Laboratories fill, carry, chill and freeze samples in screw-cap conical tubes of 15 and 50 mL. They need an open bench rack that keeps either size upright: a whole batch of one size, or a smaller mixed set. The two full batches are never needed together. Spills must drain away. The rack is rinsed, wiped with 70% ethanol or dilute bleach, and autoclaved empty for 20 minutes at 121 °C.

It travels by parcel, so it must pack flat, and the user makes it ready with bare hands. The maker is a plastics moulding shop. It has money for plain two-part moulds without side slides, and no staff for assembly.

| Tube | 15 mL | 50 mL |
|---|---|---|
| Length with cap | 120 mm | 115 mm |
| Barrel, at cone to neck | 14.8 to 16.9 mm | 27.8 to 29.3 mm |
| Cone length; tip diameter | 22; 5.4 mm | 15; 5.4 mm |
| Largest cap | 23.5 x 11 mm | 35.5 x 13 mm |
| Standard guide hole | 17.2 to 17.5 mm | 30.2 to 31 mm |

| Target or limit | Value |
|---|---|
| Yearly volume | 50,000 |
| Works cost, without moulds | €2.00 at most |
| Capped tubes held | 25 small, or 18 large, or 8 of each |
| Footprint | 230 x 190 mm at most |
| Packed thickness | 35 mm at most |
| Empty mass | 170 g at most |
| Load | 19 N of full tubes, with their tips clear of the bench |
| Lifting when full | by whatever part the hand finds |
| Lean of a tube | 3° at most |
| Tube above the rack, for the fingers | 50 mm at least |
| Push needed to set it up | 50 N at most |
| Temperature | -80 to 121 °C |

The designer's answer:

**What the tubes and the parcel demand**

1. **Loads.** The rack carries 19 N, spread over its places. If it is lifted by its upper part, that load and about 1 N of lower structure hang on the connections between the tiers. With four of them, two opposite ones may take it all: (19 + 1) / 2 = 10 N each. I allow 12 N, for uneven filling.

2. **Caps set the spacing.** Large caps measure up to 35.5 mm, so like tubes need a pitch above that. I take 36.5 mm, which leaves 1 mm between upright caps.

**Fitting two batches on one plate**

3. **Interleaved grids.** Separate areas in straight rows need about 219 x 180 mm for 18 large and 27 small places. That fits the brief, but takes an eighth more plate than the 206 x 170 mm chosen here, for fewer places. A 6 x 5 grid of large holes would fit too, but each small tube would then need an adapter: at least 25 more loose pieces to mould, pack and lose.
   - I put a 6 x 5 grid of small places and a 5 x 4 grid of large ones on the same pitch, offset by half a pitch. Each large place sits among four small ones.
   - The price is that unlike neighbours are 25.8 mm apart, while their largest caps need 29.5 mm. Capped tubes of the two sizes must stand in rows apart. Three rows of large and two of small give 12 and 10.

4. **Two plates on four posts.** A one-piece box at this height would be 55 mm thick in the parcel and would need side slides for open sides. Two loose plates and four posts stack to 19.5 + 10.5 = 30 mm, with the posts lying between the feet.

**Holding a tube upright**

5. **The lower plate carries, the upper one guides.** Each cone rests on the rounded rim of an open seat, which centres it and which it closes. Spills drain through the empty seats, at least 20 with a full capped batch. The seats are 7.5 and 13.5 mm.
   - A 12 mm seat would let the small cone drop about 15 mm, but the bench is only 12 mm below the rim.
   - With these seats and 9 mm feet, the small tips hang 7.1 mm above the bench and the large ones 6.7 mm.

6. **Height of the guide.** The holes are 17.4 and 30.4 mm, inside the standard, with R0.7 mouths to steer the tip in.
   - The plates are 36.5 mm apart. A large barrel has about 1.05 mm of play a side, some 36 mm above the point it rocks about: 1.7° of lean. A small one leans 1.5°.
   - About 23 mm of lever would satisfy 3°, but caps would then swing further into each other.
   - The large tubes still stand 67 mm above the highest point of the rack.

7. **Plate thickness.** The base plate is 3.5 mm thick, the top one 5 mm. The top plate's narrowest webs, between unlike holes, are about 1.9 mm wide.
   - When a full rack is lifted by its top plate, about 20 N hangs on these webs. I estimate that at 3.5 mm they would be good for only that, with no margin. Their strength in bending grows with the square of the thickness, so at 5 mm they bear about 20 x (5 / 3.5)² = 41 N, for 18 g more.
   - One millimetre more on the base plate would add 30.8 cm³ x 0.905 = 28 g, which takes the rack from 163 to 191 g and over the limit.

**Resin**

8. **Polypropylene throughout, coloured in the resin.** It bears water, ethanol, dilute bleach and the autoclave. ABS softens below 121 °C, and polycarbonate is dearer. One resin for every piece also serves the cost target. Polypropylene becomes brittle in the freezer. That stays open: a grade must be found that bears knocks at -80 °C, or the buyer asked if a brittle rack will do.

**A joint for bare hands**

9. **Post positions.** The posts stand at ±73 and ±78 mm from the centre, between the outer small holes. Their 10 mm collars stay 3 mm clear of the nearest large guide hole. The end rows overhang the feet, but five full small tubes tip with about 1.05 N x 14 mm = 15 N mm, against 1.6 N x 77 mm = 123 N mm from the rack's own weight.

10. **Snap pegs.** Screws would add parts and a tool, and polypropylene takes glue badly. Each post therefore ends in a split peg that snaps into a bore 10 mm deep.
    - Two barbs reach 0.35 mm over a ledge. A slit 9 mm long gives them spring: 3 x 1.35 x 0.35 / 7.2² = 2.7% strain at the prong's root, taken as rigid.
    - The barbs close by 0.7 mm together, within a slit of 1.3 mm.
    - Their backs slope at 70°, so that a firm pull can free them for storage; how firm is to be tested. I estimate a hold of 21 N a peg at the loosest, against 12 N.

11. **Against rattle and sway.** The peg has 0.1 mm of play a side. Four small V ribs at its root are crushed by about 0.1 mm in the mouth and take up that play. The 9 mm shank's shoulder sets the gap between the plates. It bears on about 11 mm², so a 50 N push gives 4.5 MPa.

12. **One post for both ends.** The pegs are 11.5 mm long. In the foot, which is 12.5 mm deep from the plate's face, the peg stops 1 mm above the bench. At the top it stands 1 mm proud.

**What the moulds ask**

- **Plates:** injection moulded, one mould each, parted at the underside and gated in the middle of the rear edge. Edges and collars have 1° of draft, holes 0.5°. Each socket is formed by two pins that meet at its ledge, so the undercut needs no slide.
- **Base plate:** the feet are in the core. Four tabs, 30 mm long and 7 mm high, stand on the long edges and are in the cavity.
- **Posts:** 200,000 a year, injection moulded and parted lengthwise through the barbed ribs. Barbs and slits then come free without slides. A cross of 2.8 mm ribs replaces a solid 9 mm rod, which would sink as it cooled.
- **Bought parts:** none. The user has the tubes.

**Setting it up**

1. Lay the base plate down with its tabs up.
2. Push in the four posts until their shoulders seat and the barbs click.
3. Start the top plate on all four pegs, collars down, and press over each peg in turn.
4. Check that the rack doesn't rock, then load it.

**Check against the brief**

| Target | Verdict |
|---|---|
| 50,000 a year | Met by the choice of process: three moulds |
| Cost €2.00 | Not costed; one resin, no fasteners, no slides and no factory assembly serve it, but resin, machine time and packing must be priced before release |
| Capped tubes | Met: 30 small, or 20 large, or 10 small with 12 large |
| Footprint | Met: 206 x 170 mm |
| Packed thickness | Met: 30 mm |
| Empty mass | Met: 163 g |
| 19 N, tips clear | To be tested; estimated sag is under 2 mm at first, but long creep could take about 6 of the 6.7 mm |
| Lifting by any part | Met by estimate at room temperature, but not shown for a frozen rack, nor met by a hot one: the top plate's webs bear about 41 N against 20 N, and each peg holds 21 N against 12 N |
| Lean | Met: 1.7° at worst, with tubes of nominal size |
| Tube above the rack | Met: 67 mm |
| Push 50 N | To be tested; estimated 20 to 40 N a joint |
| -80 to 121 °C | To be tested, for knocks and a full lift when frozen and for sag in the autoclave |

**Trade-offs I accept**

- There is no bracing, so the pegs alone resist sway.
- Large caps can touch when neighbouring tubes lean together.
- The slim 15 mL cone can stick in its seat if it is pushed down hard, so caps are best tightened with the tube in the hand.

**A full rack can still fall from its top plate while hot**

I estimate that the snaps hold only 8 N a peg at 80 °C, against 12 N for a full rack. It is autoclaved empty, when two pegs share about 1 N, or 0.5 N each, but it must cool before it is loaded. This hazard isn't settled: either the buyer agrees to a warning on the rack, or the barbs' backs must be made steeper than 70°.

design.py (build123d, millimetres) builds the pieces and their assembly, and ends with product, the parts list, where each made piece names the folder of its shop programs. Its other words: bodies: what moves as one, the first standing still; joins: how the copies of a body hold; joints: a tree, each at 0 in the pose drawn; loose: taken away before the rest moves; order: each copy with the way it comes from, and how far; show: about six seconds of the product at work; comes_out: pulls right out; carries: the load of its use; yearly: how many are made in a year; spec: the ratings, loads, sizes and flows of such a product.

FILE: design.py
"""Two-tier polypropylene rack with 30 places for 15 mL and 20 places for 50 mL conical tubes.

The two grids interleave, and unlike caps don't pass each other in neighbouring places: the rack takes thirty capped
15 mL tubes, or twenty capped 50 mL tubes, or both sizes in rows apart. It can be lifted by either plate, and is autoclaved empty.
"""
from math import atan, cos, pi, radians, tan
from types import SimpleNamespace

from build123d import *


# Both plates
PLATE_L, PLATE_W, PLATE_T = 206, 170, 3.5  # the top plate is thicker
CORNER_R, EDGE_R = 2, 1
DRAFT, HOLE_DRAFT = 1, 0.5
PITCH = 36.5
SMALL_GRID, LARGE_GRID = (6, 5), (5, 4)

# Top plate
TOP_T = 5  # for its narrow webs, on which a full rack hangs when it is lifted by this plate
HOLE_15 = 17.4  # standard "tube 15 hole", 17.2 to 17.5
HOLE_50 = 30.4  # standard "tube 50 hole", 30.2 to 31
HOLE_LEAD_R = 0.7
COLLAR_H = 5.5

# Base plate
SEAT_15, SEAT_50, SEAT_LEAD_R = 7.5, 13.5, 0.5
SEAT_SINK = 2  # countersinks on the underside
FOOT_H = 9  # a plain collar that covers the peg's end
TAB_L, TAB_T, TAB_H, TAB_R = 30, 2.2, 7, 0.8

# Sockets
POST_X, POST_Y = 2 * PITCH, 78
COLLAR_D, COLLAR_DRAFT, COLLAR_R = 10, 1, 0.4
BORE_D = 6  # at the ledge, from where it widens to the mouth
RECESS_D, MOUTH_R = 7.2, 0.4
RECESS_R = 0.2  # round the recess's floor in the feet
LEDGE = 10  # from the mouth to the recess's floor, on which the barbs catch

# Post
SHANK_D, SHANK_L = 9, 31
RIB_T, RIB_R, FLUTE_R = 2.8, 0.4, 0.6
PEG_SETBACK = 1  # of the peg's end from the foot's sole
PEG_L = PLATE_T + FOOT_H - PEG_SETBACK
PEG_R, NOSE_R = 1.2, 0.8
ROOT_R = 0.3
PEG_PLAY = 0.1  # a side, between the peg and its bore
CRUSH, CRUSH_L = 0.1, 2  # the bore crushes four V ribs at the peg's root, against sway and rattle
CRUSH_LEAD = 20  # slope of a rib's pointed end
SLIT_W, SLIT_R = 1.3, 0.2
SLIT_L = 9
CATCH = LEDGE + 0.15  # from the shoulder to the barb, with play for the scatter of both mouldings
BARB_H, BARB_LAND = 0.35, 0.25  # its reach over the ledge, and its crest's length
BARB_LEAD, BARB_BACK = 30, 70

# Bought tubes, to the standards "tube 15" and "tube 50"; lengths are with the cap, marks are first, last and step in mL
TUBE_15 = SimpleNamespace(d=16.9, length=120, cone_d=14.8, cone_l=22, tip_d=5.4, marks=(2, 14.5, 0.5),
                          cap_d=22.5, cap_h=11, ribs=72, rib_h=0.1, dish_d=3, dish_h=0.4, pip_d=0.8,
                          thread_d=19.5, lead=2.5)
TUBE_50 = SimpleNamespace(d=29.3, length=115, cone_d=27.8, cone_l=15, tip_d=5.4, marks=(5, 50, 2.5),
                          cap_d=34.5, cap_h=13, ribs=72, rib_h=0.15, dish_d=26, dish_h=0.4, pip_d=0,
                          thread_d=32, lead=3)
WALL, CAP_T, CAP_TURNS = 1, 1.2, 2
TIP_R, CAP_R, CAP_RIM = 1.5, 1, 0.8
MARK_W, MARK_DEPTH, MARK_START, MARK_ARCS = 0.5, 0.2, 205, (70, 45)
ROWS_15, ROWS_50 = (1, 5), (2, 3)  # the rows that are filled, counted from the left

BASE_Z = FOOT_H
POST_Z = BASE_Z + PLATE_T + SHANK_L / 2
TOP_Z = POST_Z + SHANK_L / 2 + COLLAR_H
POSTS = [(sx * POST_X, sy * POST_Y) for sy in (-1, 1) for sx in (-1, 1)]
STANDING = (Align.CENTER, Align.CENTER, Align.MIN)


def places(grid, rows=None):
    """Centres of a grid's places: its rows from left to right, each from front to back."""
    nx, ny = grid
    return [((i - (nx - 1) / 2) * PITCH, (j - (ny - 1) / 2) * PITCH) for i in rows or range(nx) for j in range(ny)]


def circles(builder, z, *diameters):
    """The round edges of about those diameters at height z."""
    level = builder.edges().filter_by(GeomType.CIRCLE).filter_by_position(Axis.Z, z - 0.01, z + 0.01)
    return [edge for edge in level if any(abs(2 * edge.radius - d) < 0.2 for d in diameters)]


def bore_r(depth):
    """Radius of a socket's bore at that depth from its mouth."""
    return BORE_D / 2 + (LEDGE - depth) * tan(radians(HOLE_DRAFT))


def plate_blank(collar_h, mouth, plate_t=PLATE_T):
    """A plate with a rounded upper edge and four collars underneath, bored as sockets from the plane of their mouths."""
    length = plate_t + collar_h
    with BuildPart() as socket:
        Cone(bore_r(0), bore_r(LEDGE), LEDGE, align=STANDING)
        with BuildSketch(Plane.XY.offset(LEDGE)):
            Circle(RECESS_D / 2)
        extrude(amount=length - LEDGE, taper=-DRAFT)
    with BuildPart() as plate:
        with BuildSketch():
            RectangleRounded(PLATE_L, PLATE_W, CORNER_R)
        extrude(amount=plate_t, taper=DRAFT)
        fillet(plate.edges().group_by(Axis.Z)[-1], EDGE_R)
        end_d = COLLAR_D - 2 * collar_h * tan(radians(COLLAR_DRAFT))
        with Locations([(x, y, -collar_h) for x, y in POSTS]):
            Cone(end_d / 2, COLLAR_D / 2, collar_h, align=STANDING)
        fillet(circles(plate, 0, COLLAR_D) + circles(plate, -collar_h, end_d), COLLAR_R)
        with Locations(mouth), Locations(POSTS):
            add(socket.part, mode=Mode.SUBTRACT)
        fillet(circles(plate, mouth.origin.Z, 2 * bore_r(0)), MOUTH_R)
    return plate.part


def grid_holes(small_d, large_d, plate_t=PLATE_T):
    """The fifty holes of a plate, drafted toward its underside."""
    with BuildPart() as holes:
        for grid, d in ((SMALL_GRID, small_d), (LARGE_GRID, large_d)):
            with Locations(places(grid)):
                Cone(d / 2 + plate_t * tan(radians(HOLE_DRAFT)), d / 2, plate_t, align=STANDING)
    return holes.part


def make_top_plate():
    with BuildPart() as plate:
        add(plate_blank(COLLAR_H, Plane.XY.offset(-COLLAR_H), TOP_T))
        add(grid_holes(HOLE_15, HOLE_50, TOP_T), mode=Mode.SUBTRACT)
        fillet(circles(plate, TOP_T, HOLE_15, HOLE_50), HOLE_LEAD_R)
        fillet(circles(plate, TOP_T, RECESS_D), MOUTH_R)
    return plate.part


def make_base_plate():
    with BuildPart() as plate:
        add(plate_blank(FOOT_H, -Plane.XY.offset(PLATE_T)))
        fillet(circles(plate, PLATE_T - LEDGE, RECESS_D), RECESS_R)
        add(grid_holes(SEAT_15, SEAT_50), mode=Mode.SUBTRACT)
        chamfer(circles(plate, 0, SEAT_15, SEAT_50), SEAT_SINK)
        fillet(circles(plate, PLATE_T, SEAT_15, SEAT_50), SEAT_LEAD_R)
        with BuildSketch():
            with GridLocations(2 * POST_X, PLATE_W - TAB_T, 2, 2):
                RectangleRounded(TAB_L, TAB_T, EDGE_R)
        extrude(amount=PLATE_T + TAB_H, taper=DRAFT)
        fillet(plate.edges().group_by(Axis.Z)[-1], TAB_R)
    return plate.part


def make_post():
    shoulder, end = SHANK_L / 2, SHANK_L / 2 + PEG_L
    root_r, catch_r, end_r = (bore_r(depth) - PEG_PLAY for depth in (0, CATCH, PEG_L))
    catch, crest_r = shoulder + CATCH, BORE_D / 2 + BARB_H
    crest = catch + (crest_r - catch_r) / tan(radians(BARB_BACK))
    nose_r = crest_r - (end - crest - BARB_LAND) * tan(radians(BARB_LEAD))
    crush_h = PEG_PLAY + CRUSH
    with BuildPart() as crush_rib:
        with BuildSketch():
            RegularPolygon(2 * crush_h, 4)
        extrude(amount=CRUSH_L)
        extrude(crush_rib.faces().sort_by(Axis.Z)[-1], amount=PEG_L - SLIT_L - CRUSH_L, taper=CRUSH_LEAD)
    # Four flutes leave a cross; the ribs along y are drafted
    with BuildSketch() as flutes:
        root, lean = RIB_T / 2, SHANK_D * tan(radians(DRAFT))
        Polygon((root, root), (SHANK_D, root), (SHANK_D, SHANK_D), (root - lean, SHANK_D), align=None)
        fillet(flutes.vertices().sort_by_distance((0, 0))[0], FLUTE_R)
        mirror(about=Plane.XZ)
        mirror(about=Plane.YZ)
    with BuildPart() as post:
        with BuildSketch(Plane.XZ) as peg:
            core_r = root_r + 2 * ROOT_R
            Polygon((0, 0), (core_r, 0), (core_r, shoulder), (root_r, shoulder), (end_r, end), (0, end), align=None)
            fillet(peg.vertices().sort_by_distance((end_r, end))[0], PEG_R)
            fillet(peg.vertices().sort_by_distance((root_r, shoulder))[0], ROOT_R)
        revolve(axis=Axis.Z)
        # Barbs, on the two ribs along x
        with BuildSketch(Plane.XZ.rotated((0, 0, -45))) as barb:
            Polygon((root_r / 2, catch), (catch_r, catch), (crest_r, crest), (crest_r, crest + BARB_LAND),
                    (nose_r, end), (root_r / 2, end), align=None)
            fillet(barb.vertices().sort_by_distance((nose_r, end))[0], NOSE_R)
        revolve(axis=Axis.Z, revolution_arc=90)
        mirror(about=Plane.YZ)
        extrude(flutes.sketch, amount=end, dir=(0, 0, 1), mode=Mode.SUBTRACT)
        with BuildSketch() as shank:
            Circle(SHANK_D / 2)
            add(flutes.sketch, mode=Mode.SUBTRACT)
            fillet([v for v in shank.vertices() if Vector(v).length > core_r and min(abs(v.X), abs(v.Y)) > RIB_R], RIB_R)
        extrude(amount=shoulder)
        with Locations((0, 0, shoulder)), PolarLocations(root_r - crush_h, 4):
            add(crush_rib.part)
        # A slit through the ribs along y, drafted to both sides, parts the peg into two springy prongs
        with BuildSketch(Plane.XZ):
            with Locations((0, end)):
                SlotOverall(2 * SLIT_L, SLIT_W, rotation=90)
        extrude(amount=BORE_D, both=True, taper=-HOLE_DRAFT, mode=Mode.SUBTRACT)
        fillet([edge for edge in post.edges(Select.NEW) if abs(edge.center().Y) > RIB_T / 2], SLIT_R)
        mirror(about=Plane.XY)
    return post.part


def make_tube(t):
    top = t.length - CAP_T
    neck = top - CAP_TURNS * t.lead
    with BuildPart() as tube:
        with BuildSketch(Plane.XZ) as wall:
            Polygon((0, 0), (t.tip_d / 2, 0), (t.cone_d / 2, t.cone_l), (t.d / 2, neck), (t.thread_d / 2, neck),
                    (t.thread_d / 2, top), (t.d / 2 - WALL, top), (t.d / 2 - WALL, neck),
                    (t.cone_d / 2 - WALL, t.cone_l), (t.tip_d / 2 - WALL, WALL), (0, WALL), align=None)
            fillet(wall.vertices().sort_by_distance((t.tip_d / 2, 0))[0], TIP_R)
        revolve(axis=Axis.Z)
        # Graduations, each at the level to which its volume fills the inside
        r_tip, r_cone, slope = t.tip_d / 2 - WALL, t.cone_d / 2 - WALL, (t.d - t.cone_d) / 2 / (neck - t.cone_l)
        cone_volume = pi / 3 * (t.cone_l - WALL) * (r_tip**2 + r_tip * r_cone + r_cone**2)
        first, last, step = t.marks
        for parity, arc in enumerate(MARK_ARCS):
            with BuildSketch(Plane.XZ.rotated((0, 0, MARK_START))):
                for k in range(parity, round((last - first) / step) + 1, 2):
                    r = (r_cone**3 + 3 * slope * (1000 * (first + k * step) - cone_volume) / pi) ** (1 / 3)
                    with Locations((r + WALL, t.cone_l + (r - r_cone) / slope)):
                        Rectangle(2 * MARK_DEPTH, MARK_W)
            revolve(axis=Axis.Z, revolution_arc=arc, mode=Mode.SUBTRACT)
    return tube.part


def make_cap(t):
    r = t.cap_d / 2 - t.rib_h
    with BuildPart() as cap:
        Cylinder(r - t.rib_h / 2, t.cap_h, align=STANDING)
        fillet(cap.edges().sort_by(Axis.Z)[-1], CAP_R)
        Cylinder(t.cap_d / 2, CAP_RIM, align=STANDING)
        with BuildSketch(Plane.XY.offset(CAP_RIM)):
            ribs = [Vector(r + t.rib_h * (k % 2), 0).rotate(Axis.Z, 180 * k / t.ribs) for k in range(2 * t.ribs)]
            Polygon(*ribs, align=None)
        extrude(amount=t.cap_h - CAP_R - CAP_RIM)
        Cylinder(t.thread_d / 2, t.cap_h - CAP_T, align=STANDING, mode=Mode.SUBTRACT)
        # A hollow dish in the top; the small cap has its gate's pip there
        dish_r = (t.dish_d**2 / 4 + t.dish_h**2) / (2 * t.dish_h)
        with Locations((0, 0, t.cap_h - t.dish_h + dish_r)):
            Sphere(dish_r, mode=Mode.SUBTRACT)
        if t.pip_d:
            with Locations((0, 0, t.cap_h - t.pip_d / 2)):
                Sphere(t.pip_d / 2)
    return cap.part


def tip_z(t, seat_d):
    """Height of a tube's tip when its cone lies on the seat's rounded rim."""
    angle = atan((t.cone_d - t.tip_d) / 2 / t.cone_l)
    reach = (seat_d - t.tip_d) / 2 + SEAT_LEAD_R * (1 - 1 / cos(angle))
    return BASE_Z + PLATE_T - SEAT_LEAD_R - reach / tan(angle)


TIPS_15 = [(x, y, tip_z(TUBE_15, SEAT_15)) for x, y in places(SMALL_GRID, ROWS_15)]
TIPS_50 = [(x, y, tip_z(TUBE_50, SEAT_50)) for x, y in places(LARGE_GRID, ROWS_50)]

if __name__ == "__main__":
    post = make_post()
    tube_15, tube_50 = make_tube(TUBE_15), make_tube(TUBE_50)
    cap_15, cap_50 = make_cap(TUBE_15), make_cap(TUBE_50)
    assembly = Compound(children=[
        Location((0, 0, BASE_Z)) * make_base_plate(),  # Base plate-1
        *[Location((x, y, POST_Z)) * post for x, y in POSTS],  # Post
        Location((0, 0, TOP_Z)) * make_top_plate(),  # Top plate-1
        *[Location(tip) * tube_15 for tip in TIPS_15],  # Tube 15
        *[Location((x, y, z + TUBE_15.length - TUBE_15.cap_h)) * cap_15 for x, y, z in TIPS_15],  # Cap 15
        *[Location(tip) * tube_50 for tip in TIPS_50],  # Tube 50
        *[Location((x, y, z + TUBE_50.length - TUBE_50.cap_h)) * cap_50 for x, y, z in TIPS_50],  # Cap 50
    ])

UP, ORANGE = [0, 0, 1], "#fb7a1e plastic"
LIFT, UNSCREW = 60, 360 * CAP_TURNS
POST_COPIES = [f"Post-{k + 1}" for k in range(len(POSTS))]
WARE = {f"{ml}-{k + 1}": (t, tip) for ml, t, tips in ((15, TUBE_15, TIPS_15), (50, TUBE_50, TIPS_50)) for k, tip in enumerate(tips)}


def ware(ml, t, colour):
    """A bought tube and its cap, which the rack only holds."""
    def thread(male, top):
        return [{"male": male, "d": t.thread_d, "pitch": t.lead, "from": [0, 0, top - CAP_TURNS * t.lead], "to": [0, 0, top]}]
    return {f"Tube {ml}": {"bought": f"conical tube {ml} mL", "material": "PP medical", "finish": "clear", "prop": True,
                           "threads": thread(True, t.length - CAP_T)},
            f"Cap {ml}": {"bought": f"screw cap for conical tube {ml} mL", "material": "PP medical", "finish": f"{colour} plastic",
                          "prop": True, "threads": thread(False, t.cap_h - CAP_T)}}


def acts(n, weight, torque):
    """Take the tube out, open it, close it, and put it back: its empty weight in N, its closing torque in N mm."""
    t, (x, y, z) = WARE[n]
    tube, cap = f"Tube {n}", f"Cap {n}"
    lift = {"joint": f"lift {n}", "grip": tube, "at": [x, y, z + t.length - 2 * t.cap_h], "hold": "Base plate-1",
            "by": ["weight"], "source": "worked"}
    turn = {"joint": f"unscrew {n}", "grip": cap, "at": [x, y, z + t.length - t.cap_h / 2], "hold": tube,
            "by": [[cap, tube]], "source": "usual torques for 15 and 50 mL caps"}
    return [{"act": "tube from hole", "from": 0, "to": LIFT, "curve": [[0, weight], [LIFT, weight]], **lift},
            {"act": "screw cap open", "from": 0, "to": UNSCREW, "curve": [[0, torque / 2], [30, 10], [UNSCREW, 5]], **turn},
            {"act": "screw cap close", "from": UNSCREW, "to": 0, "curve": [[UNSCREW, 5], [30, 10], [0, torque]], **turn},
            {"act": "tube into hole", "from": LIFT, "to": 0, "curve": [[LIFT, -weight], [0, -weight]], **lift}]


product = {
    "name": "Rack for 15 and 50 mL conical tubes",
    "yearly": 50000,
    "pieces": {
        "Base plate": {"folder": "base_plate", "material": "PP", "finish": ORANGE},
        "Top plate": {"folder": "top_plate", "material": "PP", "finish": ORANGE},
        "Post": {"folder": "post", "material": "PP", "finish": ORANGE},
        **ware(15, TUBE_15, "#1c4bd0"), **ware(50, TUBE_50, "#2226b0"),
    },
    "bodies": {"rack": ["Base plate-1", "Top plate-1", *POST_COPIES],
               **{f"tube {n}": [f"Tube {n}"] for n in WARE}, **{f"cap {n}": [f"Cap {n}"] for n in WARE}},
    # The six pieces are one body in use; for storage or cleaning the snaps pull apart by hand
    "joins": [[copy, plate, "snap"] for plate in ("Base plate-1", "Top plate-1") for copy in POST_COPIES],
    "joints": [
        *[{"name": f"lift {n}", "type": "slide", "on": "rack", "moves": f"tube {n}", "at": tip, "axis": UP,
           "range": [0, LIFT], "loose": True} for n, (_, tip) in WARE.items()],
        *[{"name": f"unscrew {n}", "type": "screw", "on": f"tube {n}", "moves": f"cap {n}", "at": [x, y, z + t.length], "axis": UP,
           "pitch": t.lead, "range": [0, UNSCREW], "comes_out": True} for n, (t, (x, y, z)) in WARE.items()],
    ],
    "order": [
        {"put": ["Base plate-1"]},
        {"put": POST_COPIES, "from": UP, "travel": 20},
        {"put": ["Top plate-1"], "from": UP, "travel": 20},
        {"put": [f"Tube {n}" for n in WARE], "from": UP, "travel": LIFT},
        {"put": [f"Cap {n}" for n in WARE], "from": UP, "travel": 15},
    ],
    "show": [
        {"move": {"lift 50-5": LIFT}, "seconds": 1},
        {"move": {"unscrew 50-5": UNSCREW}, "seconds": 1},
        {"move": {"unscrew 50-5": 0}, "seconds": 1},
        {"move": {"lift 50-5": 0}, "seconds": 1},
        {"move": {"lift 15-6": LIFT}, "seconds": 1},
        {"move": {"lift 15-6": 0}, "seconds": 1},
    ],
    "carries": [{"on": ["Base plate-1"], "newtons": 19}],  # a full tube in every place, as only uncapped tubes can stand; twenty capped 50 mL tubes weigh 13 N
    "spec": {
        "size": [PLATE_L, PLATE_W, None], "grams": 163,  # the empty rack
        "mates": [["Top plate-1", "tube 15 hole"], ["Top plate-1", "tube 50 hole"]],
        "wetted": ["Base plate-1", "Top plate-1", *POST_COPIES],  # by spills and in cleaning; the sample touches only the bought tubes
        "meets": ["water", "ethanol", "bleach", "autoclave"], "range_c": [-80, 121],  # autoclaved empty, since hot PP creeps under load
        "acts": [
            *acts("15-6", 0.06, 250), *acts("50-5", 0.11, 450),
            {"act": "lift", "mate": "bench", "from": 0, "to": LIFT, "grip": "Base plate-1", "at": [0, -PLATE_W / 2, BASE_Z + PLATE_T / 2],
             "by": ["weight"], "curve": [[0, 3.1], [LIFT, 3.1]], "source": "worked"},
        ],
    },
}
